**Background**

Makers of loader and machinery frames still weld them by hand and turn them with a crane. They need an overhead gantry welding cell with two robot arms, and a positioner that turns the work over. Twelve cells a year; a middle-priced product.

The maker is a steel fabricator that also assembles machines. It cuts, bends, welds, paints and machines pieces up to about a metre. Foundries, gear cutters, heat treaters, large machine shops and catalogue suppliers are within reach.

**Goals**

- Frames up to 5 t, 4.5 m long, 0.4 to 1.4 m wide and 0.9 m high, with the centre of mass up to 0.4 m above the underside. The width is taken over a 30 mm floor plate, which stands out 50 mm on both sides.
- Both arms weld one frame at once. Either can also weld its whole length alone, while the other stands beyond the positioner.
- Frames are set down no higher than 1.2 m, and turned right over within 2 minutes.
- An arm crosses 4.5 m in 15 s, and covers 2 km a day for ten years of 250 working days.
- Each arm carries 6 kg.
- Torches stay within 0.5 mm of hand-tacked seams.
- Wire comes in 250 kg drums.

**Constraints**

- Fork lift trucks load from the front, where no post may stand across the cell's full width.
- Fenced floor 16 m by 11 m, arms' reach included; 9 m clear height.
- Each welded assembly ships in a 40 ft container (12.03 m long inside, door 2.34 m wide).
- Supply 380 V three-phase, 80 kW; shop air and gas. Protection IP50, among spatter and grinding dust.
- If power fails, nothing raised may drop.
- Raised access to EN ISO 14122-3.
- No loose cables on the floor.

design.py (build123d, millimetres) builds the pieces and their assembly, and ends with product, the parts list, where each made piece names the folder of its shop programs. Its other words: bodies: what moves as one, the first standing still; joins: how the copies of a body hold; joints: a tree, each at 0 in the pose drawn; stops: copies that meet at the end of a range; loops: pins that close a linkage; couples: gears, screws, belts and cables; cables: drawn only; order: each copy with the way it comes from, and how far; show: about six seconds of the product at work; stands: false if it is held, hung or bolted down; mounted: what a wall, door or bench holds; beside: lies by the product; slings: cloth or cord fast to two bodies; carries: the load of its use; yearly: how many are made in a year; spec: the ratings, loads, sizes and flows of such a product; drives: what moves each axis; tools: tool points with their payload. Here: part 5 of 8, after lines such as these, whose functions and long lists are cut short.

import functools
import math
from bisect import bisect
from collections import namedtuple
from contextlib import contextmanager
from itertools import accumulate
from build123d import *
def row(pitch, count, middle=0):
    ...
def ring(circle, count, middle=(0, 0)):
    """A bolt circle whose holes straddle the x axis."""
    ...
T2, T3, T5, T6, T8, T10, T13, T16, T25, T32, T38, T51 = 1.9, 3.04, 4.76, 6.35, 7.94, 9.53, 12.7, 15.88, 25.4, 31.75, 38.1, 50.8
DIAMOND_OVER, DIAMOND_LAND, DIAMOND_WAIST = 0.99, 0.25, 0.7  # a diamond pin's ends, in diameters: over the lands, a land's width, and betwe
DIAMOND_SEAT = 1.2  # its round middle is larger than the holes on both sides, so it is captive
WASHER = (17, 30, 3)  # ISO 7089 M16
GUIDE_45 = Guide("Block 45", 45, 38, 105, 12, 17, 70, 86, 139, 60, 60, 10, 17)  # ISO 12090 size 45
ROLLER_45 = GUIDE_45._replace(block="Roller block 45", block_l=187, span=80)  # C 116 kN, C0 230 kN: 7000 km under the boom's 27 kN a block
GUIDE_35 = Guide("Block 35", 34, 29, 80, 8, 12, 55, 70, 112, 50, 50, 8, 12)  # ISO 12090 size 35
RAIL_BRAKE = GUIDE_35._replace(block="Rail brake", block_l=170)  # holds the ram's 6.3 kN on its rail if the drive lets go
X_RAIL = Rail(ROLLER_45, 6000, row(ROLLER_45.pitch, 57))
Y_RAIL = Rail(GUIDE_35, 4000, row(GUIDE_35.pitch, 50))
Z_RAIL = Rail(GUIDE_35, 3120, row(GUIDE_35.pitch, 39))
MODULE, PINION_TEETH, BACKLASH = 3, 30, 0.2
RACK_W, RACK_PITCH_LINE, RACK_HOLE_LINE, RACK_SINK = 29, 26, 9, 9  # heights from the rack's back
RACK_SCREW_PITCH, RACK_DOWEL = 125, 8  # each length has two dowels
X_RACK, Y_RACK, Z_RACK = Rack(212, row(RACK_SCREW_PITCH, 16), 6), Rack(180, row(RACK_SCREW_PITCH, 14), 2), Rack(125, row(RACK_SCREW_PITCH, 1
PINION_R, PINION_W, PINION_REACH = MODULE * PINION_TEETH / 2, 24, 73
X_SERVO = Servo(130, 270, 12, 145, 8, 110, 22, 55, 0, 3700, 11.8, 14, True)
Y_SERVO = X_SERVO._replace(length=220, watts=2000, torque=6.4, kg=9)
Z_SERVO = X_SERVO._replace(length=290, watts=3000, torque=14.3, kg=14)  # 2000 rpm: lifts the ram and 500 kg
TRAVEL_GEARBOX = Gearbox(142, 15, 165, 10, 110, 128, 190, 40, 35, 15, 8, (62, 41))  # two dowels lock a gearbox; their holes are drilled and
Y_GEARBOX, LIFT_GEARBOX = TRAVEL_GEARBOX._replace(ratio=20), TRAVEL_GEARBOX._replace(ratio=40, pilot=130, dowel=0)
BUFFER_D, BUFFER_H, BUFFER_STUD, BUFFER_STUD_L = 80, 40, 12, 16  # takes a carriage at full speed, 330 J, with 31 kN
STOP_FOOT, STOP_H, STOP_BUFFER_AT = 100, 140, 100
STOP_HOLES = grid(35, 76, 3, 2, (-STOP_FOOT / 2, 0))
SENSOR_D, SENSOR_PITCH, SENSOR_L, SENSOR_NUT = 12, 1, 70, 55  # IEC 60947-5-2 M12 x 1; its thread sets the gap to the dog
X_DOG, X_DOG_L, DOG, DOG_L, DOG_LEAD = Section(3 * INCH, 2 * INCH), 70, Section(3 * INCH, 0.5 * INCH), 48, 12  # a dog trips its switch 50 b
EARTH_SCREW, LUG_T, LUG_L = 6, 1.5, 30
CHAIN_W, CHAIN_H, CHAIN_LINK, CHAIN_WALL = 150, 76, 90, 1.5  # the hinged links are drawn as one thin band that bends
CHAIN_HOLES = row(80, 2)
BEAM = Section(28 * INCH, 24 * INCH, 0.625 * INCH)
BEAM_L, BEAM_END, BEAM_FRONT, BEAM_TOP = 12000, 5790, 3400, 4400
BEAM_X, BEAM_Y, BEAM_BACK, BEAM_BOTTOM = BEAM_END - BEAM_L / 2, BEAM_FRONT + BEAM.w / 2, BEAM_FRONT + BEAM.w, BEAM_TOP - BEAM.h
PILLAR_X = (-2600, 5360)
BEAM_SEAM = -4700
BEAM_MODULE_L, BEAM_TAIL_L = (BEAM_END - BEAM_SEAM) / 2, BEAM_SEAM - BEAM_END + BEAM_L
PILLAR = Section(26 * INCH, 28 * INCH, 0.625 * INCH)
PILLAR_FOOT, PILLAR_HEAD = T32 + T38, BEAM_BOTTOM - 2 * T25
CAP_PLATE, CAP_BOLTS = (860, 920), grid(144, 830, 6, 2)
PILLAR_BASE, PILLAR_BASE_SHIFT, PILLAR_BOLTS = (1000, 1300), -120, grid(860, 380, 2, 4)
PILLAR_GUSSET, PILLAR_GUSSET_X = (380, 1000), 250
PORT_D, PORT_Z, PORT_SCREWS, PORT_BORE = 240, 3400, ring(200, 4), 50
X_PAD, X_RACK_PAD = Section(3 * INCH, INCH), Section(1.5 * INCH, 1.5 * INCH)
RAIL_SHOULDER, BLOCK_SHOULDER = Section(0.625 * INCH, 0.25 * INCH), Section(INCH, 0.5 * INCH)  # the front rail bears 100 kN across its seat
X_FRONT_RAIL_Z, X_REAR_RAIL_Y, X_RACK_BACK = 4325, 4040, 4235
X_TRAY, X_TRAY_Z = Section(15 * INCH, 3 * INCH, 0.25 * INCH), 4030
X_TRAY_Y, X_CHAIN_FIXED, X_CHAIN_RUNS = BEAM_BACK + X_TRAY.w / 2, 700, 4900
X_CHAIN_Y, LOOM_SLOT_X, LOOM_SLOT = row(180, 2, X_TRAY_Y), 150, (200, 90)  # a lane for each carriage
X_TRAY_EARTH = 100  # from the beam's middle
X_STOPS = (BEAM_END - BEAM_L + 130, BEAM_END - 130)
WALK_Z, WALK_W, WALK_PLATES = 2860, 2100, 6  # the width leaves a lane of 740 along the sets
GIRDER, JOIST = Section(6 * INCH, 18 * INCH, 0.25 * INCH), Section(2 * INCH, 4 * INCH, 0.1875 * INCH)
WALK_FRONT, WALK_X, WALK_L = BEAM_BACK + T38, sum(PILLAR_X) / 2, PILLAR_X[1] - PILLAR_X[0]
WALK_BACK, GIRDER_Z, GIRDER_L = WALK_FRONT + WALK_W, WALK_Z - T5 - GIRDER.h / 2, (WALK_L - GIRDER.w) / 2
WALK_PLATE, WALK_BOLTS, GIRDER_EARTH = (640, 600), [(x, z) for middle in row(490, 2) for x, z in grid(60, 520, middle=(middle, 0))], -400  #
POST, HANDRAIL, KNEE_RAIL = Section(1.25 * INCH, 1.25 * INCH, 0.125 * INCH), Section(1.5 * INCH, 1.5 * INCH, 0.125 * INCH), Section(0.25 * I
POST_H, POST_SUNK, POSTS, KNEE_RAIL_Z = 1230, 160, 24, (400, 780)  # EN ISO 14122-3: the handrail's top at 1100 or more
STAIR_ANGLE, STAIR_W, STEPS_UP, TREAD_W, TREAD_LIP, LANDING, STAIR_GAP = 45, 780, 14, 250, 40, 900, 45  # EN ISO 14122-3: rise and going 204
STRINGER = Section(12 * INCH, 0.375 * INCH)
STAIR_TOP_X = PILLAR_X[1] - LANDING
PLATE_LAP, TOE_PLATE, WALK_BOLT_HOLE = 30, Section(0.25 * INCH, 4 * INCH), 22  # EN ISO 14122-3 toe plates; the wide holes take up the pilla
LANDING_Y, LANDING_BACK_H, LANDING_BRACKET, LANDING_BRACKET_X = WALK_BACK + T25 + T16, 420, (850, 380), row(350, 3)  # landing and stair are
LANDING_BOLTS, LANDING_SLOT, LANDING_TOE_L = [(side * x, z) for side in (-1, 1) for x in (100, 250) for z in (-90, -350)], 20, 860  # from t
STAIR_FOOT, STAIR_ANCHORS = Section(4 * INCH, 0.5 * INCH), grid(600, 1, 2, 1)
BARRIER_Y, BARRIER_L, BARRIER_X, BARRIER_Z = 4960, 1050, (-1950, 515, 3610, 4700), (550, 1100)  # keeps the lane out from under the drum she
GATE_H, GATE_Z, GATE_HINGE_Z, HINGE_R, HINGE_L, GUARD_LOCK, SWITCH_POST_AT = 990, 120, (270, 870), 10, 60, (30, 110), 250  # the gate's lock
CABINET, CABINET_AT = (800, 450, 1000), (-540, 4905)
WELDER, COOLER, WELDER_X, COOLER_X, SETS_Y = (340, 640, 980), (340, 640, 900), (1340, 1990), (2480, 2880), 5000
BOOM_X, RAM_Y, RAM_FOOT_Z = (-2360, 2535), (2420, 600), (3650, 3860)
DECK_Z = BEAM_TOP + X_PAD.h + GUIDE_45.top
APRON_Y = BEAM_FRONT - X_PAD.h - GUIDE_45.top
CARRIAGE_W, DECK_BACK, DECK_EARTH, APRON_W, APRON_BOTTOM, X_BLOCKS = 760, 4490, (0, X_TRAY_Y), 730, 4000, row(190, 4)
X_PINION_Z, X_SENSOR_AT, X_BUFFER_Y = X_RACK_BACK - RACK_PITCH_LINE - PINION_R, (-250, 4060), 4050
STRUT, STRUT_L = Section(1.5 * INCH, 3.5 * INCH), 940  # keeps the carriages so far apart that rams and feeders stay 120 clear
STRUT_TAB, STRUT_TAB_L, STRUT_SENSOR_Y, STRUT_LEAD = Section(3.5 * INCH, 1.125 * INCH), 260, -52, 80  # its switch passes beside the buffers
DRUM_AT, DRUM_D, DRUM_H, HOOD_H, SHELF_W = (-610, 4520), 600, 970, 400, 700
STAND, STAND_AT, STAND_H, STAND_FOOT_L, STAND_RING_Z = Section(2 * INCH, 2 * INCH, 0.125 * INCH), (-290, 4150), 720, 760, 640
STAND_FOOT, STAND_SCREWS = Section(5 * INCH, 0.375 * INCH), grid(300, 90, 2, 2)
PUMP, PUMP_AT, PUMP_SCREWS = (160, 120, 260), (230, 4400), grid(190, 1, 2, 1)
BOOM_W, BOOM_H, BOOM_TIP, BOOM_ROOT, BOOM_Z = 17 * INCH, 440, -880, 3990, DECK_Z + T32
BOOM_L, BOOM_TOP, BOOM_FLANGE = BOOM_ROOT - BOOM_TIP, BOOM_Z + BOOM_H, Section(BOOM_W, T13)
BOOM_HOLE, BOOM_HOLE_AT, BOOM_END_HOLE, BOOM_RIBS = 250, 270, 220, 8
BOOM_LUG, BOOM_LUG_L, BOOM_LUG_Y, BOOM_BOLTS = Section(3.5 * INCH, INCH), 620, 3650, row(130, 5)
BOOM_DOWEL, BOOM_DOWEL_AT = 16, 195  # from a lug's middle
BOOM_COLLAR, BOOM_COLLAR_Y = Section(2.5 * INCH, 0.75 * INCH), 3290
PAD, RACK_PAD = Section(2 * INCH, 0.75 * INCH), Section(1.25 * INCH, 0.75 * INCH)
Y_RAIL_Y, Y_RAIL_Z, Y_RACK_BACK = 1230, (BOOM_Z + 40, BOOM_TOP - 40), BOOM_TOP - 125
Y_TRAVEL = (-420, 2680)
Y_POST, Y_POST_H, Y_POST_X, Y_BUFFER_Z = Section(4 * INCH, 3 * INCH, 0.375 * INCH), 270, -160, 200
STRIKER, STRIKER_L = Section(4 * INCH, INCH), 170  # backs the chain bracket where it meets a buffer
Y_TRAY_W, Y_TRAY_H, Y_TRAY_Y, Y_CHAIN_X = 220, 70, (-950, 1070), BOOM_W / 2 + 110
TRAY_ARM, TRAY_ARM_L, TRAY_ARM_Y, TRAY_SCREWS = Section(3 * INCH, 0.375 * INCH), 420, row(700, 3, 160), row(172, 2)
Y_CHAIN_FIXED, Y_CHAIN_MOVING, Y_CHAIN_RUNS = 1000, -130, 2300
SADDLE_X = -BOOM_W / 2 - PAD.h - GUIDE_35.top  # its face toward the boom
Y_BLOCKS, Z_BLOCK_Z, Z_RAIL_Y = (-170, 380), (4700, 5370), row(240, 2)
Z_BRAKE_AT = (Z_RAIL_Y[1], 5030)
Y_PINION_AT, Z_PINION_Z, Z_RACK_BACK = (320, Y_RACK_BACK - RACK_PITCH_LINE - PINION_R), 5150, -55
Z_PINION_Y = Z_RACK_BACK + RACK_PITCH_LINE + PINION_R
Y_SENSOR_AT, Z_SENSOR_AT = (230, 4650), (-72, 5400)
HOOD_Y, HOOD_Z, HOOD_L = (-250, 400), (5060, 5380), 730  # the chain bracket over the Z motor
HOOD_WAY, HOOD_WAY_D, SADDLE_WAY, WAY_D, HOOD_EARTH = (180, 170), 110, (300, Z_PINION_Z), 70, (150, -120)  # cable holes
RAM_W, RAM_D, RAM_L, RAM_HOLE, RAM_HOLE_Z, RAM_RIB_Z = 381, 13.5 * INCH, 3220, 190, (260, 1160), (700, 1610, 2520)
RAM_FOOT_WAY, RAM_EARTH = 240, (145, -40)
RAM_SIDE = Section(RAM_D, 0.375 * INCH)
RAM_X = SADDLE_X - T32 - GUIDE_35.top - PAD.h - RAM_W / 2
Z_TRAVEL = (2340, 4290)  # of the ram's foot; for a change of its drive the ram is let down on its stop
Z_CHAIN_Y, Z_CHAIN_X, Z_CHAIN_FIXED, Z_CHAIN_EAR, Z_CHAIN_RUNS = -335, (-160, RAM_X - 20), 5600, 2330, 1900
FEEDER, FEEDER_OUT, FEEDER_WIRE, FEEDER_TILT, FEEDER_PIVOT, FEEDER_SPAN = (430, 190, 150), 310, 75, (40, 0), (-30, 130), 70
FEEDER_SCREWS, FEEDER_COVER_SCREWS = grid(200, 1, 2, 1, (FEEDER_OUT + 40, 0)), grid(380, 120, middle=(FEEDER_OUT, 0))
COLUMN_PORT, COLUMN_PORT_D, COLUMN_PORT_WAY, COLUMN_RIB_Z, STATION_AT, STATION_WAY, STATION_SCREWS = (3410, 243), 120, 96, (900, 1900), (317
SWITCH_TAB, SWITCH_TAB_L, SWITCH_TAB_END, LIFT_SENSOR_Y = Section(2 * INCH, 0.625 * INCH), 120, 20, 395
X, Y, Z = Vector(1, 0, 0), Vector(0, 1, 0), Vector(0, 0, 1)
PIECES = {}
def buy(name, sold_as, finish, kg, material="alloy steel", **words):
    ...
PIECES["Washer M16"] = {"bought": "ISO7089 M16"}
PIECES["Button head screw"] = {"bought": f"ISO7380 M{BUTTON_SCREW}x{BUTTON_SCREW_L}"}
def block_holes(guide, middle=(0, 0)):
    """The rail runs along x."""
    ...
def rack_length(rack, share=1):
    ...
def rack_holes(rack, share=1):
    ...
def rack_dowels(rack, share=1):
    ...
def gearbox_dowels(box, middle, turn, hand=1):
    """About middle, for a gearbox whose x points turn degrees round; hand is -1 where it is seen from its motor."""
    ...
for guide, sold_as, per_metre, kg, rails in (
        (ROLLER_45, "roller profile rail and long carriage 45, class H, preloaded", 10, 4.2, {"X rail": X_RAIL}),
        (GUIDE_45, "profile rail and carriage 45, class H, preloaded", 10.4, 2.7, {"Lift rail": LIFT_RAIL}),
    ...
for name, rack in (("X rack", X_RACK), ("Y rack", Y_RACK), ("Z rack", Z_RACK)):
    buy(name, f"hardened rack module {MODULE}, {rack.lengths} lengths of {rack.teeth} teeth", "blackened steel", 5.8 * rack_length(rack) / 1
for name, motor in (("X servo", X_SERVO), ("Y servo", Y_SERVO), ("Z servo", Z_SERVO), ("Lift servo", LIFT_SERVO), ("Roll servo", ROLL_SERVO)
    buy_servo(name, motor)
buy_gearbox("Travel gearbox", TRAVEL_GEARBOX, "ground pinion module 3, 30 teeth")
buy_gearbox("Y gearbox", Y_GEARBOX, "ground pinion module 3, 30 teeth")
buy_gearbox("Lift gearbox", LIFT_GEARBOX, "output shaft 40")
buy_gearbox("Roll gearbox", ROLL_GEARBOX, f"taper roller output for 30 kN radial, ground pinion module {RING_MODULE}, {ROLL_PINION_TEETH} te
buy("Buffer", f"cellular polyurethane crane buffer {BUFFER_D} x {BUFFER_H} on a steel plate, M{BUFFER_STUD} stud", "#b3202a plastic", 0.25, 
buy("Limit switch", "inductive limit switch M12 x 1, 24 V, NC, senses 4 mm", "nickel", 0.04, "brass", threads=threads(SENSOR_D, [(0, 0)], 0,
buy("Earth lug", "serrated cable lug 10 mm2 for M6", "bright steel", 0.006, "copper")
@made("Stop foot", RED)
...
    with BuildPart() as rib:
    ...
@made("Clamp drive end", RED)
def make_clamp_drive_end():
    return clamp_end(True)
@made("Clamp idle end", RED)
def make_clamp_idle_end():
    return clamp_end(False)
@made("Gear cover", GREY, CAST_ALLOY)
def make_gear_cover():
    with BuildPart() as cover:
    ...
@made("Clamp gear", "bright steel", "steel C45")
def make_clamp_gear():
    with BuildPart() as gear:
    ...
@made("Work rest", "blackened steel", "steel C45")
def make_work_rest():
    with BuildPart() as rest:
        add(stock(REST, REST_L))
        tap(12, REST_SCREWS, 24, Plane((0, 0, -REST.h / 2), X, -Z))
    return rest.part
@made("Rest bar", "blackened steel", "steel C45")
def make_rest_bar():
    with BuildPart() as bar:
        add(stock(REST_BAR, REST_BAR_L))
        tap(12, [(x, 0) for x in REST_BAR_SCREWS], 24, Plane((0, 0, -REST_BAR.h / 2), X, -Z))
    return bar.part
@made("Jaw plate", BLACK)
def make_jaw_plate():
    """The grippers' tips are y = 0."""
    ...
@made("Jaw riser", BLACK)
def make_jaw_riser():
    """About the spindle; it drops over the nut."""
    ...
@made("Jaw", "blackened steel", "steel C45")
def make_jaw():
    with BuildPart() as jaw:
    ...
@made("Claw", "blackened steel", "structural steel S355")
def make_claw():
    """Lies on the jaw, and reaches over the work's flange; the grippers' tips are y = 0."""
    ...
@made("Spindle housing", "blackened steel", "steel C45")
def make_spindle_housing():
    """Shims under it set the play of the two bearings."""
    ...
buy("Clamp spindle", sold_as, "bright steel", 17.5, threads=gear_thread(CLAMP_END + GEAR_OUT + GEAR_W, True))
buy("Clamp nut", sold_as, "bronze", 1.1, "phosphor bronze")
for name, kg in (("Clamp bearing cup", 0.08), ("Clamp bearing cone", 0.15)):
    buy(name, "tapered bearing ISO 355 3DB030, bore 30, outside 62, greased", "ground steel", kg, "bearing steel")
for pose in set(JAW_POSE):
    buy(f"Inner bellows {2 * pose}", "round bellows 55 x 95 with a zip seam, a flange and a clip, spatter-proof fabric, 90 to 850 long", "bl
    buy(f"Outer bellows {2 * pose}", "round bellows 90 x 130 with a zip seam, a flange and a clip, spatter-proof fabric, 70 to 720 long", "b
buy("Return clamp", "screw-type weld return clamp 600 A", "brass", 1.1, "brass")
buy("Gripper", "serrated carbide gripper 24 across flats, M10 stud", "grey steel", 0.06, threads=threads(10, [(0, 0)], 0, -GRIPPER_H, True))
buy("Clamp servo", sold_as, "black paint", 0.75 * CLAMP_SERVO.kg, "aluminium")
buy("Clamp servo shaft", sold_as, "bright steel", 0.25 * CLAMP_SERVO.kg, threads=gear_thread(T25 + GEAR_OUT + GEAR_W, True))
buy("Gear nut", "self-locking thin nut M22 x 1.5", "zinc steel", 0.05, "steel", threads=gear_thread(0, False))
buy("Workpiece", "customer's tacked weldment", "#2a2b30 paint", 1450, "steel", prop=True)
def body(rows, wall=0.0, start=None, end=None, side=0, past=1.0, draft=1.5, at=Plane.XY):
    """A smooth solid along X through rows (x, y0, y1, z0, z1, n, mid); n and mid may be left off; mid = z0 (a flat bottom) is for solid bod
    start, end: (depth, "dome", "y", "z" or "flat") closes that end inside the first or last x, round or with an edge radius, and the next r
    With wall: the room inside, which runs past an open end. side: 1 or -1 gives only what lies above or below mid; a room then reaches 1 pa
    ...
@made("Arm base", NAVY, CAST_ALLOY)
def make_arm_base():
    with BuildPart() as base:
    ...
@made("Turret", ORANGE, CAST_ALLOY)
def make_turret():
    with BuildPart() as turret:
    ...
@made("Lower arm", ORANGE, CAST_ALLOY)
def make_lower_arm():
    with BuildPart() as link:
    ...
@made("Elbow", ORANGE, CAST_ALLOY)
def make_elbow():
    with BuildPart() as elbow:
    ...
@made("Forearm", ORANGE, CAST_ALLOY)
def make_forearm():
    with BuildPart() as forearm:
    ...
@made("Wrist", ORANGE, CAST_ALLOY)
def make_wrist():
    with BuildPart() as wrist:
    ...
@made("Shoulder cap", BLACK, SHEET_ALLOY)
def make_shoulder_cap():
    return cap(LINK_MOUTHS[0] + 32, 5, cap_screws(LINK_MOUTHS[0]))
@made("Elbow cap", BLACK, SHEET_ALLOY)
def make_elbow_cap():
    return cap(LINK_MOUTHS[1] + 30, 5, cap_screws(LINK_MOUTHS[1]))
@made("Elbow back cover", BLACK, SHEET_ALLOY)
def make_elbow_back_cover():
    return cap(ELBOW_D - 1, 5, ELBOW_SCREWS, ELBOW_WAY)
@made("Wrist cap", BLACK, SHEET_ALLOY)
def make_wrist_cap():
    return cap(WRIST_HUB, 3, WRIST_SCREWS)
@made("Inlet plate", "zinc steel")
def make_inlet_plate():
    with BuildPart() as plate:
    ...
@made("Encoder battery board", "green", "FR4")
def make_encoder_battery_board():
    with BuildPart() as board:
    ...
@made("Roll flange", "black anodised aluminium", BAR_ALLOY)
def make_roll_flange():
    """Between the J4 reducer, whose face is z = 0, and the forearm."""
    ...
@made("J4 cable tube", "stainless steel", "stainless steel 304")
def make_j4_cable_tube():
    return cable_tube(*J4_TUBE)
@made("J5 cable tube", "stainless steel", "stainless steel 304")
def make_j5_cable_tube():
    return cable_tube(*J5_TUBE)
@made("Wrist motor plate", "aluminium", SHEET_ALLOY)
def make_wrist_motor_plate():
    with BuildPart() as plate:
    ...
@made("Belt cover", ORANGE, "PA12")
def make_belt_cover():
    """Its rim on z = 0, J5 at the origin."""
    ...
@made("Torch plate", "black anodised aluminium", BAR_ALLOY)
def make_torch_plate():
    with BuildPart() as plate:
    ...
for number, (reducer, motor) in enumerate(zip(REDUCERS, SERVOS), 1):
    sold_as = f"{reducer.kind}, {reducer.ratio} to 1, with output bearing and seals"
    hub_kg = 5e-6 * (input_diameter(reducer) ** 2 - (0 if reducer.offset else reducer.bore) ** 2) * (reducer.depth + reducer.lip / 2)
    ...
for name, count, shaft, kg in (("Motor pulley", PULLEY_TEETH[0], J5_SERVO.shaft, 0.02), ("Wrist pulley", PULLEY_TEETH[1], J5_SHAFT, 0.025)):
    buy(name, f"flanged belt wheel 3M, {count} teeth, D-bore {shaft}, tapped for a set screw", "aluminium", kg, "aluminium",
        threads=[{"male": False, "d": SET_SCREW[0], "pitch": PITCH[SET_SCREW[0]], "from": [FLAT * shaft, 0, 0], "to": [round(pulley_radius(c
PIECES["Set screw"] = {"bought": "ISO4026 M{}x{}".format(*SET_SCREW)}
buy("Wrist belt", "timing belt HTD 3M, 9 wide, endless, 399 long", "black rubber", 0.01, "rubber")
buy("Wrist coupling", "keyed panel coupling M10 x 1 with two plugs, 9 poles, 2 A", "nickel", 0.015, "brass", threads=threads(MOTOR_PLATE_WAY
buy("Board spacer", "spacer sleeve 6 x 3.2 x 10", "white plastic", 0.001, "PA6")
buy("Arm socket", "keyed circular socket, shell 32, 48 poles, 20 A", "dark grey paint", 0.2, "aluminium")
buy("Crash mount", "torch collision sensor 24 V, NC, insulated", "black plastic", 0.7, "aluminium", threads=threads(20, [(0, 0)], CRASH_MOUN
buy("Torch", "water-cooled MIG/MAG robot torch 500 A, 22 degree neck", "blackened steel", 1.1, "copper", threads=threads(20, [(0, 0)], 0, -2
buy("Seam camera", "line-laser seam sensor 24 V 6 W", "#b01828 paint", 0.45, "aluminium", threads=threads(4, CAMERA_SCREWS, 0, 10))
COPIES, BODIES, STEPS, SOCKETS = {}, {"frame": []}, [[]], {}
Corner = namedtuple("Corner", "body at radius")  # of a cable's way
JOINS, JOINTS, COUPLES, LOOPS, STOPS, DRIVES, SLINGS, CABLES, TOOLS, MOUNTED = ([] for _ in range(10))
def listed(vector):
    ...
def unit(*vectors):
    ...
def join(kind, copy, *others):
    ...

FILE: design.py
class Jig:
    """Sets copies on one body, in a frame that is mirrored for a left-hand unit, and notes each step of the assembly."""

    def __init__(self, body, origin=Vector(), axes=(X, Y, Z)):
        self.body, self.origin, self.axes = body, Vector(origin), axes

    def way(self, direction):
        return sum((axis * part for axis, part in zip(self.axes, direction)), Vector())

    def point(self, at):
        return self.origin + self.way(at)

    def shifted(self, at=(0, 0, 0), body=None, hand=1):
        return Jig(body or self.body, self.point(at), (self.axes[0] * hand, *self.axes[1:]))

    def facing(self, at, x=None, y=None, z=None, body=None):
        """The right-handed frame at a point, from any two of its axes."""
        x, y, z = (None if v is None else self.way(v) for v in ((X, None, Z) if x is y is z is None else (x, y, z)))
        x = y.cross(z) if x is None else x
        z = x.cross(y) if z is None else z
        return Jig(body or self.body, self.point(at), (x, z.cross(x), z))

    def swung(self, axis, degrees, body=None):
        about = Axis((0, 0, 0), self.way(axis))
        return Jig(body or self.body, self.origin, tuple(v.rotate(about, degrees) for v in self.axes))

    def place(self, name, at=(0, 0, 0), **axes):
        frame = self.facing(at, **axes)
        COPIES.setdefault(name, []).append(Plane(frame.origin, frame.axes[0], frame.axes[2]).location)
        BODIES.setdefault(frame.body, []).append(f"{name}-{len(COPIES[name])}")
        return BODIES[frame.body][-1]

    def step(self, copies, come=None, travel=300):
        STEPS[-1].append({"put": list(copies)} | ({"from": listed(self.way(come)), "travel": travel} if come is not None and STEPS[-1] else {}))
        return copies

    def put(self, name, at=(0, 0, 0), come=Z, travel=300, weld=(), **axes):
        copy = self.place(name, at, **axes)
        join("weld", copy, *weld)
        return self.step([copy], come, travel)[0]

    def screws(self, size, length, points, level=0, hexagon=False, travel=0, singly=False):
        """Screws along -z whose heads bear on z = level; those that stand round something go in singly."""
        name = f"{'Bolt' if hexagon else 'Screw'} M{size}x{length}"
        PIECES[name] = {"bought": f"{'ISO4017' if hexagon else 'ISO4762'} M{size}x{length}"}
        copies = [self.place(name, (x, y, level)) for x, y in points]
        for batch in [[copy] for copy in copies] if singly else [copies]:
            self.step(batch, Z, travel or length + 20)

    def dowels(self, size, length, points, level, holder):
        """Dowels along -z, pressed into the holder until their tops stand at z = level."""
        name = f"Dowel {size}x{length}"
        PIECES[name] = {"bought": f"ISO2338 {size}x{length}"}
        for x, y in points:
            join("press", self.put(name, (x, y, level - length), travel=length + 10), holder)

    def pin_pair(self, sizes, length, points, level, holder):
        """A round dowel, then a diamond pin whose lands lie across the line between the two."""
        self.dowels(sizes[0], length, points[:1], level, holder)
        name, toward = f"Diamond pin {sizes[1]}x{length}", Vector(points[0]) - Vector(points[1])
        buy(name, f"stepped locating pin {DIAMOND_SEAT * sizes[1]:g} m6 x {length}, both ends diamond, {DIAMOND_OVER * sizes[1]:g} over the lands, hardened and ground", "ground steel", 6.7e-6 * sizes[1] ** 2 * length)
        join("press", self.put(name, (*points[1], level - length), travel=length + 10, x=toward.normalized(), z=Z), holder)

    @contextmanager
    def aside(self, name, come=Z, travel=1000):
        """What is put inside this block is built aside, and then goes in as one."""
        STEPS.append([])
        yield
        steps = STEPS.pop()
        STEPS[-1].append({"group": name, "steps": steps})
        first = all("group" in step for step in STEPS[-1])
        STEPS[-1].append({"put": ["@" + name]} | ({} if first else {"from": listed(self.way(come)), "travel": travel}))

    def joint(self, name, kind, moves, at, axis, travel=None, **words):
        JOINTS.append({"name": name, "type": kind, "on": self.body, "moves": moves, "at": listed(self.point(at)), "axis": listed(self.way(axis))} | ({"range": listed(travel)} if travel else {}) | words)

    def via(self, *points, radius=0):
        return [Corner(self.body, self.point(at), radius) for at in points]


def stop(joint, at, *between):
    STOPS.append({"joint": joint, "at": round(at, 6), "between": list(between)})


def fit_rail(jig, name, rail, at, along, up, length):
    seat = jig.facing(at, x=along, z=up)
    seat.put(name, travel=100)
    seat.screws(rail.guide.screw, length, [(x, 0) for x in rail.holes], rail.guide.h - rail.guide.sink)


def fit_rack(jig, name, rack, at, toward, up, pads):
    """About the middle of its back edge; gives the copy, and the place of its end."""
    seat = jig.facing(at, y=toward, z=up)
    copy = seat.put(name, travel=100)
    seat.screws(8, 35, [(x, RACK_HOLE_LINE) for x in rack_holes(rack)], RACK_W - RACK_SINK)
    for x in rack_dowels(rack):
        seat.dowels(RACK_DOWEL, 45, [(x, RACK_HOLE_LINE)], RACK_W - 1, pads[(len(pads) - 1) * (seat.way((x, 0, 0)).X > 0)])
    return copy, seat.point((rack_length(rack) / 2, 0, 0))


def fit_blocks(jig, guide, places, along, up, body, come, travel):
    for at in places:
        jig.put(guide.block, at, come, travel, x=along, z=up, body=body)


def screw_blocks(jig, guide, places, along, up, plate, length):
    for at in places:
        jig.facing(at, x=along, z=up).screws(guide.thread, length, block_holes(guide), guide.top + plate)


def note_socket(case, motor, rotor_body):
    SOCKETS[rotor_body] = case.facing((-0.6 * motor.flange, 0, -0.89 * motor.length), x=Z, z=-X)


def fit_servo(face, name, motor, rotor_body, length, turn=0):
    """A servo whose shaft points along the face's +z."""
    case = face.swung(Z, turn)
    note_socket(case, motor, rotor_body)
    parts = face.step([case.place(name), face.place(name + " rotor", body=rotor_body)], -Z, motor.reach + 30)
    case.facing((0, 0, 0), x=X, z=-Z).screws(motor.screw, length, ring(motor.circle, 4), motor.lip, singly=True)
    return parts

def fit_gear_drive(face, axis, gearbox, box, servo, motor, phase, sense=1, plate=None, hand=1):
    """Gearbox and servo on a face whose +z is the output's way; sense turns the output's joint round."""
    output_body, rotor_body = f"{axis} output", f"{axis} rotor"
    output, hub = face.swung(Z, phase).place(gearbox + " output", body=output_body), face.place(gearbox + " input", body=rotor_body)
    face.step([face.place(gearbox), output, hub], -Z, 150)
    face.facing((0, 0, 0), x=X, z=-Z).screws(box.screw, 40, ring(box.circle, 4), box.lip)
    if box.dowel:
        face.facing((0, 0, 0), x=X, z=-Z).dowels(box.dowel, 40, gearbox_dowels(box, (0, 0), 0, -hand), box.lip, plate)
    parts = fit_servo(face.shifted((0, 0, -box.length)), servo, motor, rotor_body, 25, 225)
    face.joint(output_body, "hinge", output_body, (0, 0, 0), Z * sense)
    face.joint(rotor_body, "hinge", rotor_body, (0, 0, -box.length), Z * sense)
    COUPLES.append({"follows": rotor_body, "drive": output_body, "ratio": box.ratio, "between": [hub, output], "unit": True})
    return output, parts


def fit_rack_drive(jig, plate, axis, gearbox, box, servo, motor, at, out, to_rack, moves, rack, speed):
    """moves: the way in which the pinion passes its rack as the joint's value grows."""
    face = jig.facing(at, x=to_rack, z=out)
    past_gap = (face.origin - rack[1]).dot(face.axes[1]) % (math.pi * MODULE)
    sense = round(jig.way(moves).cross(face.axes[0]).dot(face.axes[2]))
    pinion, parts = fit_gear_drive(face, axis, gearbox, box, servo, motor, -math.degrees(past_gap / PINION_R), sense, plate, jig.axes[0].X)
    COUPLES.append({"follows": f"{axis} output", "drive": axis, "ratio": math.degrees(1 / PINION_R), "between": [pinion, rack[0]]})
    force = round(motor.torque * box.ratio * 0.94 / PINION_R * 1000, -1)
    DRIVES.append({"joint": axis, "by": parts, "rated": force, "peak": 2 * force, "speed": speed, "brake": True})


def fit_stop(jig, at, toward, up, length):
    seat = jig.facing(at, x=toward, z=up)
    with seat.aside(f"stop {len(COPIES.get('Stop foot', [])) + 1}", Z, 150):
        seat.put("Stop web", weld=[seat.put("Stop foot", (0, 0, T16 / 2))], x=X, y=Z)
    seat.screws(8, length, STOP_HOLES, T16)
    return seat.put("Buffer", (0, 0, STOP_BUFFER_AT), X, 20, x=Y, z=X)


BUSHES, CHAINS, LUGS = {}, {}, {}


def fit_earth(jig, name, at, toward):
    """A lug under a screw of its own, on a level face that is left bare; its barrel points toward its lead."""
    LUGS[name] = seat = jig.facing(at, x=toward, z=Z)
    seat.put("Earth lug", travel=20)
    seat.screws(EARTH_SCREW, 8, [(0, 0)], LUG_T)


def fit_stop_station(face):
    face.step([face.place("Stop station"), face.place("Stop button")], Z, 50)
    face.screws(4, 12, STATION_SCREWS, 4)


def fit_bush(face, piece, hole, way, wall):
    name = f"Cable bush {hole}"
    BUSHES[name] = (hole, way, wall)
    buy(name, f"push-in cable bush {hole} x {way}, NBR", "black rubber", max(1e-6 * (hole ** 2 - way ** 2) * (wall + 3), 0.0006), "rubber")
    join("press", face.put(name, travel=wall + 10), piece)


def fit_chain(jig, name, fixed, moving, loop, runs, second_out, body):
    """An energy chain from its fixed end to its moving end; its bend lies toward loop."""
    fixed, moving = Vector(fixed), Vector(moving)
    ahead = (moving - fixed).dot(loop)
    across = moving - fixed - loop * ahead
    first = (runs + ahead) / 2
    CHAINS[name] = (first, runs - first, across.length, True, second_out)
    buy(name, f"energy chain {CHAIN_W} x {CHAIN_H} with dividers, {round(runs + math.pi * across.length / 2, -2):.0f} long", "black plastic", runs / 400, "PA6", flexible=True)
    bend = jig.facing(fixed + loop * first + across / 2, x=loop, z=across.normalized())
    chain = bend.place(name)
    STEPS[-1].append({"put": [chain], "in_place": "wound"})  # it is unrolled into its place
    SLINGS.append([chain, jig.body, body])  # it rolls on its hinges, and never comes taut
    r, feet = across.length / 2, [(-15, y) for y in CHAIN_HOLES]
    bend.shifted((-first, 0, -r)).screws(6, 8, feet, CHAIN_WALL - CHAIN_H / 2)
    bend.facing((first - runs, 0, r), x=X, z=-Z if second_out else Z, body=body).screws(6, 8, feet, CHAIN_WALL - CHAIN_H / 2)
    return bend, first, runs - first, r


FLOOR = Jig("frame")
PARKED = {"y1": Y_TRAVEL[1] - RAM_Y[0], "y2": Y_TRAVEL[1] - RAM_Y[1], "right j1": -90}  # both rams side by side behind the positioner, both arms to the front
WITHDRAWN = {"y2": RAM_Y[0] - RAM_Y[1]}  # neither arm over the cradle


def erect_pillars():
    for number, x in enumerate(PILLAR_X, 1):
        site = FLOOR.shifted((x, BEAM_Y, 0))
        MOUNTED.append(site.put("Pillar floor plate", (0, PILLAR_BASE_SHIFT, T32 / 2)))
        with site.aside(f"pillar {number}"):
            base = site.put("Pillar base", (0, PILLAR_BASE_SHIFT, T32 + T38 / 2))
            tube = site.put("Pillar", (0, 0, (PILLAR_FOOT + PILLAR_HEAD) / 2), weld=[base], x=Z, z=Y)
            for side in (-1, 1):
                site.put("Pillar gusset", (side * PILLAR_GUSSET_X, -PILLAR.h / 2, PILLAR_FOOT), -Y, 500, [base, tube], x=-Y, y=Z)
            site.put("Pillar cap", (0, 0, PILLAR_HEAD + T25 / 2), weld=[tube])
        site.shifted((0, PILLAR_BASE_SHIFT, 0)).screws(24, 65, PILLAR_BOLTS, PILLAR_FOOT, True)
        port = site.facing((-PILLAR.w / 2, 0, PORT_Z), x=Z, z=-X)
        fit_bush(port.shifted((0, 0, T5)), port.put("Cable port", (0, 0, T5 / 2)), PORT_BORE, PORT_BORE - 14, T5 + PILLAR.wall)
        port.screws(6, 16, PORT_SCREWS, T5)


X_FRONT_SEAT, X_RACK_SEAT, X_REAR_SEAT = BEAM_FRONT - X_PAD.h, BEAM_FRONT - X_RACK_PAD.h, BEAM_TOP + X_PAD.h
X_ENDS = (X_STOPS[0] + BUFFER_H + CARRIAGE_W / 2, X_STOPS[1] - BUFFER_H - CARRIAGE_W / 2)


def erect_beam():
    axis = FLOOR.shifted((0, BEAM_Y, BEAM_TOP - BEAM.h / 2))
    with FLOOR.aside("beam"):
        tubes, rack_pads = [], []
        for name, start, length, ribs in (("Beam tail", BEAM_END - BEAM_L, BEAM_TAIL_L, [BEAM_END - BEAM_L + 20]), ("Beam module", BEAM_SEAM, BEAM_MODULE_L, [PILLAR_X[0]]), ("Beam module", BEAM_END - BEAM_MODULE_L, BEAM_MODULE_L, [PILLAR_X[1]])):
            tubes.append(axis.put(name, (start + length / 2, 0, 0), X, weld=tubes[-1:]))
            for x in ribs + [start + length - 20]:
                axis.put("Beam diaphragm", (x, 0, 0), X, start + length - x + 100, tubes[-1:], x=Y, y=Z)
        for x, tube in zip(PILLAR_X, tubes[1:]):
            FLOOR.put("Beam foot", (x, BEAM_Y, BEAM_BOTTOM - T25 / 2), -Z, weld=[tube])
        for side, on in ((-1, tubes[:2]), (1, tubes[1:])):
            x = BEAM_X + side * BEAM_L / 4
            pad = FLOOR.put("X rail pad", (x, BEAM_FRONT - X_PAD.h / 2, X_FRONT_RAIL_Z), -Y, weld=on, x=X, z=-Y)
            FLOOR.put("Rail shoulder", (x, X_FRONT_SEAT - RAIL_SHOULDER.h / 2, X_FRONT_RAIL_Z - (GUIDE_45.w + RAIL_SHOULDER.w) / 2), -Y, weld=[pad], x=X, z=-Y)
            FLOOR.put("X dog", (X_ENDS[side > 0] + X_SENSOR_AT[0] - side * DOG_LEAD, BEAM_FRONT - X_DOG_L / 2, X_SENSOR_AT[1]), -Y, weld=[on[side > 0]], x=Y, z=Z)
            FLOOR.put("X rail pad", (x, X_REAR_RAIL_Y, BEAM_TOP + X_PAD.h / 2), weld=on)
            rack_pads.append(FLOOR.put("X rack pad", (BEAM_X + side * rack_length(X_RACK) / 4, BEAM_FRONT - X_RACK_PAD.h / 2, X_RACK_BACK - RACK_HOLE_LINE), -Y, weld=on, x=X, z=-Y))
            FLOOR.put("X chain tray", (x, X_TRAY_Y, X_TRAY_Z), Y, weld=on, x=X * side, z=Z)
    for x in PILLAR_X:
        FLOOR.shifted((x, BEAM_Y, 0)).screws(20, 50, CAP_BOLTS, BEAM_BOTTOM, True)
    for x in row(BEAM_L / 2, 2, BEAM_X):
        fit_rail(FLOOR, "X rail", X_RAIL, (x, X_FRONT_SEAT, X_FRONT_RAIL_Z), X, -Y, 40)
        fit_rail(FLOOR, "X rail", X_RAIL, (x, X_REAR_RAIL_Y, X_REAR_SEAT), X, Z, 40)
    fit_earth(FLOOR, "beam", (BEAM_X - X_TRAY_EARTH, X_TRAY_Y, X_TRAY_Z + X_TRAY.wall), -X)
    return fit_rack(FLOOR, "X rack", X_RACK, (BEAM_X, X_RACK_SEAT, X_RACK_BACK), -Z, -Y, rack_pads)


RAIL_Z, TOE_Z = WALK_Z - POST_SUNK + POST_H + HANDRAIL.h / 2, WALK_Z + TOE_PLATE.h / 2
LANDING_X = STAIR_TOP_X + LANDING / 2


def set_post(x, y, on, foot=WALK_Z - POST_SUNK, name="Railing post", toward=Y):
    return FLOOR.put(name, (x, y, foot + POST_H / 2), weld=on, x=Z, z=toward)


def plate_under(x):
    return int(((x - WALK_X) / DECK_L + 0.5) * WALK_PLATES)


def hang_gate(post, end_rail):
    """It opens onto the walkway; the upper hinge is turned over, so that it can't be lifted off."""
    axis, sockets = FLOOR.shifted((*GATE_AT, WALK_Z)), []
    for z, way in zip(GATE_HINGE_Z, (Z, -Z)):
        pin, socket = axis.step([axis.place("Hinge pin", (0, 0, z), y=Y, z=way), axis.place("Hinge socket", (0, 0, z), y=-Y, z=way, body="gate")], -Y, 100)
        join("weld", pin, post)
        sockets.append(socket)
    gate = axis.put("Gate", (0, -HINGE_R - T6 / 2, GATE_Z), -Y, 100, sockets, x=X, y=Z, body="gate")
    room = WALK_X + DECK_L / 2 - KNEE_RAIL.w - GATE_AT[0]
    swing = math.degrees(math.acos(-room / math.hypot(GATE_W, HINGE_R + T6)) - math.atan2(HINGE_R + T6, GATE_W))
    axis.joint("gate", "hinge", "gate", (0, 0, GATE_HINGE_Z[0]), Z, (0, swing), holds_by="hand")
    stop("gate", swing, gate, end_rail)
    return gate


def erect_walkway():
    middle_y = sum(GIRDER_Y) / 2
    with FLOOR.aside("walkway", Y, 2000):
        arms, girders = [], []
        for x in PILLAR_X:
            if arms:
                for y in GIRDER_Y:
                    girders.append([FLOOR.put("Walkway girder", (WALK_X - GIRDER_L / 2, y, GIRDER_Z), X, weld=arms)])
                    girders[-1].append(FLOOR.put("Walkway girder", (WALK_X + GIRDER_L / 2, y, GIRDER_Z), X, weld=girders[-1], x=-X, z=Z))
            arms.append(FLOOR.put("Outrigger", (x, WALK_FRONT + WALK_W / 2, GIRDER_Z), X, weld=[pair[1] for pair in girders], x=Y, z=Z))
            FLOOR.put("Walkway flange", (x, BEAM_BACK + T38 / 2, GIRDER_Z), -Y, weld=arms[-1:], x=X, y=Z)
        FLOOR.put("Landing pad", (LANDING_X, WALK_BACK + T25 / 2, WALK_Z), Y, weld=[girders[1][1], arms[1]], x=X, y=Z)
        last = (DECK_L - JOIST.w) / 2
        joists = [FLOOR.put("Joist", (WALK_X + x, middle_y, WALK_Z - T5 - JOIST.h / 2), weld=[pair[x > 0] for pair in girders], x=Y, z=Z) for x in (-last, *row(DECK_L / WALK_PLATES / 2, 2 * WALK_PLATES - 1), last)]
        plates = [FLOOR.put("Walkway plate", (x, middle_y, WALK_Z - T5 / 2), weld=joists[2 * k:2 * k + 3] + [pair[x > WALK_X] for pair in girders]) for k, x in enumerate(row(DECK_L / WALK_PLATES, WALK_PLATES, WALK_X))]
        for name, pair, y, length, toe, inward in zip(("Front", "Back"), girders, POST_Y, RAILING_L, TOE_L, (1, -1)):
            for half in (0.5, 1.5):
                middle, toe_x = PILLAR_X[0] + half * length, WALK_X - DECK_L / 2 + half * toe
                posts = [set_post(x, y, [pair[x > WALK_X]], name="Switch post" if (name, x) == ("Back", LATCH_X) else "Railing post", toward=-Y) for x in POST_X if abs(x - middle) < length / 2]
                FLOOR.put(name + " handrail", (middle, y, RAIL_Z), weld=posts)
                for z in KNEE_RAIL_Z:
                    FLOOR.put(name + " knee rail", (middle, y - inward * (POST.h + KNEE_RAIL.w) / 2, WALK_Z + z), -Y * inward, 100, posts)
                FLOOR.put(name + " toe plate", (toe_x, y + inward * (POST.h + TOE_PLATE.w) / 2, TOE_Z), Y * inward, 100, [plates[plate_under(toe_x)]])
        for x, arm, inward in zip(row(DECK_L + POST.w, 2, WALK_X), arms, (1, -1)):
            posts, inside = [set_post(x, y, [arm]) for y in row(300, 6, middle_y)], x + inward * (POST.w + KNEE_RAIL.w) / 2
            FLOOR.put("End handrail", (x, middle_y, RAIL_Z), weld=posts, x=Y, z=Z)
            knee_rails = [FLOOR.put("End knee rail", (inside, middle_y, WALK_Z + z), X * inward, 100, posts, x=Y, z=Z) for z in KNEE_RAIL_Z]
            FLOOR.put("End toe plate", (inside, middle_y, TOE_Z), X * inward, 100, posts, x=Y, z=Z)
        station_x = BARRIER_X[2] + (BARRIER_L - POST.w) / 2
        for middle in BARRIER_X:
            posts = [set_post(x, BARRIER_Y, [plates[plate_under(x)]], WALK_Z, "Switch post" if abs(x - station_x) < 1 else "Railing post") for x in row(BARRIER_L - POST.w, 2, middle)]
            for z in BARRIER_Z:
                FLOOR.put("Barrier rail", (middle, BARRIER_Y - (POST.h + HANDRAIL.w) / 2, WALK_Z + z), -Y, 100, posts)
        gate = hang_gate(set_post(GATE_AT[0], POST_Y[1], [girders[1][1]]), knee_rails[0])
    SOCKETS["guard lock"] = lock = FLOOR.facing((LATCH_X, POST_Y[1] - POST.h / 2, WALK_Z - POST_SUNK + POST_H / 2 + SWITCH_POST_AT), y=Z, z=-Y)
    for x in PILLAR_X:
        flange = FLOOR.facing((x, BEAM_BACK, GIRDER_Z), x=X, z=Y)
        flange.step([flange.place("Washer M16", (*at, T38)) for at in WALK_BOLTS], Z, 20)
        flange.screws(16, 55, WALK_BOLTS, T38 + WASHER[2], True)
    stop("gate", 0, gate, lock.put("Guard lock", come=-X, travel=60))
    lock.screws(4, 16, STATION_SCREWS, 2 * HINGE_R - 8)
    SOCKETS["walkway station"] = station = FLOOR.facing((station_x, BARRIER_Y + POST.h / 2, WALK_Z + POST_H / 2 + SWITCH_POST_AT), y=Z, z=Y)
    fit_stop_station(station)
    fit_earth(FLOOR, "walkway", (WALK_X - GIRDER_L / 2 + GIRDER_EARTH, GIRDER_Y[0], WALK_Z - T5), -X)
    for name, x, y in [("Control cabinet", *CABINET_AT)] + [("Welder", x, SETS_Y) for x in WELDER_X] + [("Cooler", x, SETS_Y) for x in COOLER_X]:
        join("rests", FLOOR.put(name, (x, y, WALK_Z), travel=1200, x=-X, z=Z), plates[plate_under(x)])


def erect_stair():
    slope = math.radians(STAIR_ANGLE)
    climb, square = Vector(math.cos(slope), 0, math.sin(slope)), Vector(-math.sin(slope), 0, math.cos(slope))
    stair_y, outer_y, end_x = LANDING_Y + LANDING_W / 2, LANDING_Y + LANDING_W - POST.h / 2, PILLAR_X[1] + POST.w / 2
    with FLOOR.aside("stair", Y, 1200):
        landing = FLOOR.put("Landing", (LANDING_X, stair_y, WALK_Z), x=Y, z=-Z)
        back = FLOOR.put("Landing back", (LANDING_X, LANDING_Y - T16 / 2, WALK_Z), -Y, weld=[landing], x=X, y=Z)
        for x in LANDING_BRACKET_X:
            FLOOR.put("Landing bracket", (LANDING_X + x, LANDING_Y, WALK_Z - T6), -Z, 500, [landing, back], x=Y, y=Z)
        FLOOR.put("Landing toe plate", (LANDING_X, LANDING_Y + LANDING_W - TOE_PLATE.w / 2, TOE_Z), weld=[landing])
        FLOOR.put("Landing toe plate", (LANDING_X + (LANDING_TOE_L + TOE_PLATE.w) / 2, LANDING_Y + LANDING_W - LANDING_TOE_L / 2, TOE_Z), weld=[landing], x=Y, z=Z)
        posts = [set_post(x, y, [landing]) for x, y in ((STAIR_TOP_X - POST.w / 2, outer_y), *((end_x, outer_y - 280 * k) for k in range(4)))]
        end_y = outer_y - (HANDRAIL.w + RAILING_L[3]) / 2
        FLOOR.put("Landing rail", (LANDING_X, outer_y, RAIL_Z), weld=posts[:2])
        FLOOR.put("Landing rail", (end_x, end_y, RAIL_Z), weld=posts[2:], x=Y, z=Z)
        for z in KNEE_RAIL_Z:
            FLOOR.put("Landing rail", (LANDING_X, outer_y + (POST.h + HANDRAIL.w) / 2, WALK_Z + z), Y, 100, posts[:2])
            FLOOR.put("Landing rail", (end_x + (POST.w + HANDRAIL.w) / 2, end_y, WALK_Z + z), X, 100, posts[2:], x=Y, z=Z)
        foot = FLOOR.shifted((STAIR_TOP_X - STRINGER_TOP / math.tan(slope), stair_y, 0))
        stringers = [foot.put("Stringer", (0, side * (STAIR_W + STRINGER.h) / 2, 0), -X, weld=[landing], x=climb, y=square) for side in (-1, 1)]
        MOUNTED.append(foot.put("Stair foot", (0, 0, STAIR_FOOT.h / 2), -X, weld=stringers, x=Y, z=Z))
        for z in (k * WALK_Z / STEPS_UP for k in range(1, STEPS_UP)):
            foot.put("Tread", ((z + STRINGER_TOP - WALK_Z) / math.tan(slope) + TREAD_W / 2, 0, z), -X, weld=stringers, x=Y, z=-Z)
        for side, stringer in zip((-1, 1), stringers):
            y = side * (STAIR_W / 2 + STRINGER.h + POST.h / 2)
            posts = [foot.put("Railing post", climb * s + Vector(0, y, POST_H / 2 - POST_SUNK), Z, 400, [stringer], x=Z, z=Y) for s in row(760, 5, STRINGER_L / 2 - 100)]
            for z in (POST_H / 2 - 80, POST_H - POST_SUNK - 50):
                foot.put("Stair rail", climb * (STRINGER_L / 2 - 100) + Vector(0, y - side * (POST.h + HANDRAIL.h) / 2, z), -Y * side, 100, posts, x=climb, y=square)
    FLOOR.facing((LANDING_X, LANDING_Y, WALK_Z), y=Z, z=Y).screws(16, 40, LANDING_BOLTS, 0, True)


def mount_carriage(number, rack):
    car, beam = Jig(f"carriage {number}", (BOOM_X[number - 1], 0, 0)), FLOOR.shifted((BOOM_X[number - 1], 0, 0))
    seats = [([(x, X_FRONT_SEAT, X_FRONT_RAIL_Z) for x in X_BLOCKS], -Y), ([(x, X_REAR_RAIL_Y, X_REAR_SEAT) for x in X_BLOCKS], Z)]
    for places, up in seats:
        fit_blocks(car, ROLLER_45, places, X, up, car.body, X, BEAM_END + 500 - car.origin.X)
    line = car.shifted((0, X_BUFFER_Y, DECK_Z + T32 / 2))
    with car.aside(car.body):
        deck = car.put("Carriage deck", (0, 0, DECK_Z + T32 / 2))
        apron = car.put("Carriage apron", (0, APRON_Y - T32 / 2, 0), -Z, weld=[deck], x=X, y=Z)
        car.put("Block shoulder", (0, APRON_Y + BLOCK_SHOULDER.h / 2, X_FRONT_RAIL_Z + (GUIDE_45.block_w + BLOCK_SHOULDER.w) / 2), Y, 100, [apron], x=X, z=Y)
        if number == 1:
            strut = line.put("Buffer strut", ((CARRIAGE_W + STRUT_L) / 2, 0, 0), X, weld=[deck])
            line.put("Strut tab", (STRUT_SENSOR_X + SWITCH_TAB_END - STRUT_TAB_L / 2, STRUT_TAB_Y, (STRUT.h + STRUT_TAB.h) / 2), weld=[strut])
    for places, up in seats:
        screw_blocks(car, ROLLER_45, places, X, up, T32, 45)
    fit_rack_drive(car, apron, f"x{number}", "Travel gearbox", TRAVEL_GEARBOX, "X servo", X_SERVO, (0, APRON_Y - T32, X_PINION_Z), Y, Z, X, rack, 500)
    car.put("Limit switch", (X_SENSOR_AT[0], APRON_Y - T32 + SENSOR_NUT, X_SENSOR_AT[1]), -Y, 70, x=X, z=-Y)
    if number == 1:
        line.put("Limit switch", (STRUT_SENSOR_X, STRUT_SENSOR_Y, STRUT.h / 2 + STRUT_TAB.h - SENSOR_NUT), travel=70)
    end, out = ((CARRIAGE_W / 2 + STRUT_L, X), (SHELF_END, -X))[number - 1]
    buffer = line.put("Buffer", (end, 0, 0), out, 30, x=Y, z=out)
    top = car.shifted((0, 0, BOOM_Z))
    fit_earth(top, car.body, (*DECK_EARTH, 0), X * (1, -1)[number - 1])
    top.put("Grease pump", (*PUMP_AT, 0))
    top.shifted((*PUMP_AT, 0)).screws(8, 20, PUMP_SCREWS, 8)
    with top.aside(f"drum stand {number}"):
        foot = top.put("Stand foot", (STAND_FOOT_X, STAND_AT[1], STAND_FOOT.h / 2))
        stand = top.shifted((*STAND_AT, STAND_FOOT.h))
        post = stand.put("Stand post", (0, 0, STAND_H / 2), weld=[foot], x=Z, z=Y)
        stand.put("Stand brace", (-STAND.w / 2 - BRACE_RISE / 2, 0, BRACE_RISE / 2), unit(-X, Z), weld=[foot, post], x=unit(X, Z), y=unit(-X, Z))
        top.put("Drum ring", (*DRUM_AT, STAND_RING_Z), Y, weld=[post])
    top.shifted((STAND_FOOT_X, STAND_AT[1], 0)).screws(10, 25, STAND_SCREWS, STAND_FOOT.h)
    drum = top.put("Wire drum", (*DRUM_AT, 0), travel=1000)
    join("rests", drum, deck)
    join("rests", top.put("Drum hood", (*DRUM_AT, DRUM_H)), drum)
    return car, deck, buffer


Y_SEAT = -BOOM_W / 2 - PAD.h


def mount_boom(number, boom, deck):
    middle, height = (BOOM_TIP + BOOM_ROOT) / 2, BOOM_Z + BOOM_H / 2
    with boom.aside(f"boom {number}"):
        bottom = boom.put("Boom flange", (0, middle, BOOM_Z + T13 / 2), x=Y, z=Z)
        webs = {}
        for side in (-1, 1):
            for end, inward in ((BOOM_TIP, Y), (BOOM_ROOT, -Y)):
                webs.setdefault(side, []).append(boom.put("Boom web", (side * (BOOM_W - T10) / 2, end, height), weld=[bottom] + webs.get(side, []), x=inward, y=Z))
        for y in row((BOOM_L - T8) / (BOOM_RIBS - 1), BOOM_RIBS, middle):
            boom.put("Boom diaphragm", (0, y, height), travel=500, weld=[bottom] + [pair[y > middle] for pair in webs.values()], x=X, y=Z)
        top = boom.put("Boom flange", (0, middle, BOOM_TOP - T13 / 2), weld=webs[-1] + webs[1], x=Y, z=Z)
        for side in (-1, 1):
            boom.put("Boom lug", (side * (BOOM_W + BOOM_LUG.w) / 2, BOOM_LUG_Y, BOOM_Z + BOOM_LUG.h / 2), X * side, weld=[webs[side][1]], y=X * side, z=Z)
            boom.put("Boom collar", (side * (BOOM_W + BOOM_COLLAR.w) / 2, BOOM_COLLAR_Y, height), X * side, weld=[webs[side][1]], x=Z, z=Y)
        for z in Y_RAIL_Z:
            boom.put("Y rail pad", (Y_SEAT + PAD.h / 2, Y_RAIL_Y, z), -X, weld=webs[-1], x=Y, z=-X)
        rack_pad = boom.put("Y rack pad", (Y_SEAT + PAD.h / 2, Y_RACK_Y, Y_RACK_BACK - RACK_HOLE_LINE), -X, weld=webs[-1], x=Y, z=-X)
        stops = [(Y_TRAVEL[end] + HOOD_Y[end] - way * BUFFER_H, way) for end, way in ((0, 1), (1, -1))]
        for y, way in stops:
            post = boom.put("Y stop post", (Y_POST_X, y - way * Y_POST.h / 2, BOOM_TOP + Y_POST_H / 2), weld=[top], x=Z, z=Y * way)
            boom.put("Y stop cap", (Y_POST_X, y - way * Y_POST.h / 2, BOOM_TOP + Y_POST_H + T10 / 2), weld=[post])
        for y, way in zip(Y_TRAVEL, (1, -1)):
            boom.put("Dog", (-(BOOM_W + DOG_L) / 2, y + Y_SENSOR_AT[0] + way * DOG_LEAD, Y_SENSOR_AT[1]), -X, weld=[webs[-1][way < 0]], x=X, z=Z)
        for y in TRAY_ARM_Y:
            boom.put("Tray arm", (Y_CHAIN_X + Y_TRAY_W / 2 - TRAY_ARM_L / 2, y, BOOM_TOP + TRAY_ARM.h / 2), weld=[top])
    boom.screws(20, 55, [(side * BOOM_BOLT_X, BOOM_LUG_Y + y) for side in (-1, 1) for y in BOOM_BOLTS], BOOM_Z + BOOM_LUG.h)
    Jig(boom.body, boom.origin).dowels(BOOM_DOWEL, 50, BOOM_DOWELS, BOOM_Z + BOOM_LUG.h, deck)
    for z in Y_RAIL_Z:
        fit_rail(boom, "Y rail", Y_RAIL, (Y_SEAT, Y_RAIL_Y, z), Y, -X, 30)
    rack = fit_rack(boom, "Y rack", Y_RACK, (Y_SEAT, Y_RACK_Y, Y_RACK_BACK), -Z, -X, [rack_pad])
    boom.put("Y chain tray", (Y_CHAIN_X, sum(Y_TRAY_Y) / 2, BOOM_TOP + TRAY_ARM.h), x=Y, z=Z)
    boom.screws(6, 16, [(Y_CHAIN_X + x, y) for y in TRAY_ARM_Y for x in TRAY_SCREWS], BOOM_TOP + TRAY_ARM.h + T6)
    return rack, [boom.put("Buffer", (Y_POST_X, y, BOOM_TOP + Y_BUFFER_Z), Y * way, 30, x=X, z=Y * way) for y, way in stops]


Z_SEAT = RAM_X + RAM_W / 2 + PAD.h

def mount_saddle(number, boom, rack, buffers):
    y_pose = RAM_Y[number - 1]
    saddle = boom.shifted((0, y_pose, 0), f"saddle {number}")
    y_blocks, z_blocks = [(Y_SEAT, y, z) for y in Y_BLOCKS[::-1] for z in Y_RAIL_Z], [(Z_SEAT, y, z) for y in Z_RAIL_Y for z in Z_BLOCK_Z]
    fit_blocks(saddle, GUIDE_35, y_blocks, Y, -X, saddle.body, -Y, y_pose - BOOM_TIP + 600)
    with saddle.aside(saddle.body, -X):
        plate = saddle.put("Saddle", (SADDLE_X - T32 / 2, 0, 0), x=Y, y=Z)
        bracket = saddle.put(("Chain bracket left", "Chain bracket right")[number - 1], (SADDLE_X + HOOD_L / 2, sum(HOOD_Y) / 2, HOOD_Z[1]), X, weld=[plate], x=X, z=-Z)
        for y, inward in zip(HOOD_Y, (1, -1)):
            saddle.put("Striker", (SADDLE_X + STRIKER_L / 2, y + inward * (T6 + STRIKER.h / 2), BOOM_TOP + Y_BUFFER_Z), Y * inward, 50, [plate, bracket], x=X, z=Y)
        fit_bush(saddle.facing((SADDLE_X - T32, *SADDLE_WAY), x=Y, z=-X), plate, WAY_D, WAY_D - 10, T32)
        fit_bush(saddle.facing((*HOOD_WAY, HOOD_Z[1])), bracket, HOOD_WAY_D, HOOD_WAY_D - 10, T6)
        fit_earth(saddle, saddle.body, (*HOOD_EARTH, HOOD_Z[1]), Y)
        saddle.put("Chain upright", (Z_CHAIN_X[0] + CHAIN_H / 2 + T13 / 2, 0, 0), -Y, weld=[bracket], x=Y, y=Z)
        fit_blocks(saddle, GUIDE_35, z_blocks, Z, X, saddle.body, -X, 100)
        fit_blocks(saddle, RAIL_BRAKE, [(Z_SEAT, *Z_BRAKE_AT)], Z, X, saddle.body, -X, 100)
        screw_blocks(saddle, GUIDE_35, z_blocks + [(Z_SEAT, *Z_BRAKE_AT)], Z, X, T32, 40)
        saddle.put("Limit switch", (SADDLE_X - T32 + SENSOR_NUT, *Y_SENSOR_AT), -X, 70, x=Y, z=-X)
        saddle.put("Limit switch", (SADDLE_X - SENSOR_NUT, *Z_SENSOR_AT), X, 70, x=Y, z=X)
    screw_blocks(saddle, GUIDE_35, y_blocks, Y, -X, T32, 40)
    fit_rack_drive(saddle, plate, f"y{number}", "Y gearbox", Y_GEARBOX, "Y servo", Y_SERVO, (SADDLE_X - T32, *Y_PINION_AT), X, Z, Y, rack, 500)
    boom.joint(f"y{number}", "slide", saddle.body, (Y_SEAT, y_pose, BOOM_Z + BOOM_H / 2), Y, [y - y_pose for y in Y_TRAVEL])
    for y, buffer in zip(Y_TRAVEL, buffers):
        stop(f"y{number}", y - y_pose, bracket, buffer)
    return saddle, plate


def mount_ram(number, saddle, plate):
    z_pose = RAM_FOOT_Z[number - 1]
    ram = saddle.shifted((RAM_X, 0, z_pose), f"ram {number}")
    seat, rack_z = RAM_W / 2 + PAD.h, Z_PINION_Z - sum(Z_TRAVEL) / 2
    with ram.aside(ram.body, Z, 2500):
        foot = ram.put("Ram foot", (0, 0, T25 / 2))
        fit_earth(ram, ram.body, (*RAM_EARTH, T25), Y)
        sides = [ram.put(name, (side * (RAM_W - RAM_SIDE.h) / 2, 0, RAM_MIDDLE), weld=[foot], x=Z, z=X) for name, side in (("Ram guide side", 1), ("Ram side", -1))]
        for z in (*RAM_RIB_Z, RAM_L - T8 / 2):
            ram.put("Ram diaphragm", (0, 0, T25 + z), Y, 400, sides)
        for side in (1, -1):
            lower = ram.put("Ram face", (0, side * (RAM_D - T8) / 2, T25), Y * side, weld=sides + [foot], x=X, y=Z)
            upper = ram.put("Ram face", (0, side * (RAM_D - T8) / 2, T25 + RAM_L), Y * side, weld=sides + [lower], x=X, y=-Z)
        for face, z in ((lower, RAM_HOLE_Z[0]), (upper, RAM_L - RAM_HOLE_Z[1])):
            fit_bush(ram.facing((0, -RAM_D / 2, T25 + z), x=X, z=-Y), face, RAM_HOLE, 140, T8)
        ram.put("Chain ear", (Z_CHAIN_X[1] - RAM_X - CHAIN_H / 2 - T13 / 2, 0, Z_CHAIN_EAR), -Y, weld=[upper], x=Y, y=Z)
        for y in Z_RAIL_Y:
            ram.put("Z rail pad", (seat - PAD.h / 2, y, RAM_MIDDLE), X, weld=sides[:1], x=Z, z=X)
        rack_pad = ram.put("Z rack pad", (seat - PAD.h / 2, Z_RACK_BACK + RACK_HOLE_LINE, rack_z), X, weld=sides[:1], x=Z, z=X)
        for z, way in zip(Z_TRAVEL, (-1, 1)):
            ram.put("Dog", ((RAM_W + DOG_L) / 2, Z_SENSOR_AT[0], Z_SENSOR_AT[1] - z + way * DOG_LEAD), X, weld=sides[:1], x=X, z=Y)
        for y in Z_RAIL_Y:
            fit_rail(ram, "Z rail", Z_RAIL, (seat, y, RAM_MIDDLE), Z, X, 30)
        rack = fit_rack(ram, "Z rack", Z_RACK, (seat, Z_RACK_BACK, rack_z), Y, X, [rack_pad])
    for z, way, end in zip(Z_STOPS, (1, -1), Z_TRAVEL[::-1]):
        stop(f"z{number}", end - z_pose, fit_stop(ram, (RAM_W / 2, 0, z), Z * way, X, 25), plate)
    fit_rack_drive(saddle, plate, f"z{number}", "Travel gearbox", TRAVEL_GEARBOX, "Z servo", Z_SERVO, (SADDLE_X, Z_PINION_Y, Z_PINION_Z), -X, -Y, -Z, rack, 270)
    saddle.joint(f"z{number}", "slide", ram.body, (Z_SEAT, 0, sum(Z_BLOCK_Z) / 2), Z, [z - z_pose for z in Z_TRAVEL], after=WITHDRAWN)
    tilt = math.radians(FEEDER_TILT[number - 1])
    arm = ram.facing((FEEDER_PIVOT[0], -RAM_D / 2, FEEDER_PIVOT[1]), x=Vector(-math.cos(tilt), 0, -math.sin(tilt)), z=-Y)
    with arm.aside(f"feeder {number}"):
        arm.put("Feeder arm", (0, 0, T10 / 2))
        arm.put("Wire feeder", (0, 0, T10))
        upward = math.copysign(1, arm.axes[1].Z)
        arm.put("Feeder cover", (FEEDER_OUT, 0, T10), y=Y * upward, z=Z)
        arm.screws(5, 12, [(x, y) for x, y in FEEDER_COVER_SCREWS if y * upward > 0], T10 + FEEDER[1] - 37)
        arm.facing((0, 0, 0), x=X, z=-Z).screws(8, 20, FEEDER_SCREWS)
    arm.screws(8, 20, [(0, 0), (FEEDER_SPAN, 0)], T10)
    return ram, arm


erect_pillars()
BEAM_RACK = erect_beam()
erect_walkway()
erect_stair()
CARRIAGES = [mount_carriage(number, BEAM_RACK) for number in (1, 2)]
X_BUFFERS = [fit_stop(FLOOR, (x, BEAM_Y, BEAM_TOP), X * way, Z, 30) for x, way in zip(X_STOPS, (1, -1))]
X_APART = CARRIAGE_W / 2 + STRUT_L + 2 * BUFFER_H - SHELF_END  # the least distance between the two booms
UNITS = []
for number, (car, deck, buffer) in enumerate(CARRIAGES, 1):
    hand, own, other = (-1, 1)[number - 1], number - 1, 2 - number
    ends = (X_ENDS[0] + X_APART * own - BOOM_X[own], X_ENDS[1] - X_APART * other - BOOM_X[own])
    FLOOR.joint(f"x{number}", "slide", car.body, (BOOM_X[own], BEAM_Y, BEAM_TOP), X, ends, after=PARKED | {f"x{other + 1}": X_ENDS[other] - BOOM_X[other]})
    stop(f"x{number}", ends[own], deck, X_BUFFERS[own])
    stop(f"x{number}", ends[other], CARRIAGES[0][2], CARRIAGES[1][2])
    boom = car.shifted(hand=hand)
    saddle, plate = mount_saddle(number, boom, *mount_boom(number, boom, deck))
    ram, feeder = mount_ram(number, saddle, plate)
    chains = (fit_chain(FLOOR, f"X chain {number}", (BEAM_X + hand * X_CHAIN_FIXED, X_CHAIN_Y[own], X_TRAY_Z + X_TRAY.wall + CHAIN_H / 2), (BOOM_X[own], X_CHAIN_Y[own], DECK_Z - CHAIN_H / 2), X * hand, X_CHAIN_RUNS, True, car.body),
              fit_chain(boom, f"Y chain {number}", (Y_CHAIN_X, Y_CHAIN_FIXED, BOOM_TOP + TRAY_ARM.h + T6 + CHAIN_H / 2), (Y_CHAIN_X, RAM_Y[own] + Y_CHAIN_MOVING, HOOD_Z[1] + CHAIN_H / 2), -Y, Y_CHAIN_RUNS, False, saddle.body),
              fit_chain(saddle, f"Z chain {number}", (Z_CHAIN_X[0], Z_CHAIN_Y, Z_CHAIN_FIXED), (Z_CHAIN_X[1], Z_CHAIN_Y, RAM_FOOT_Z[own] + Z_CHAIN_EAR), Z, Z_CHAIN_RUNS, True, ram.body))
    UNITS.append((car, boom, saddle, ram, feeder, chains))


def seated(link, face, body=None):
    return link.facing(face.origin, x=face.x_dir, z=face.z_dir, body=body)


def under(face, depth=0):
    """The same place, seen from the other side."""
    return face.facing((0, 0, -depth), x=X, z=-Z)
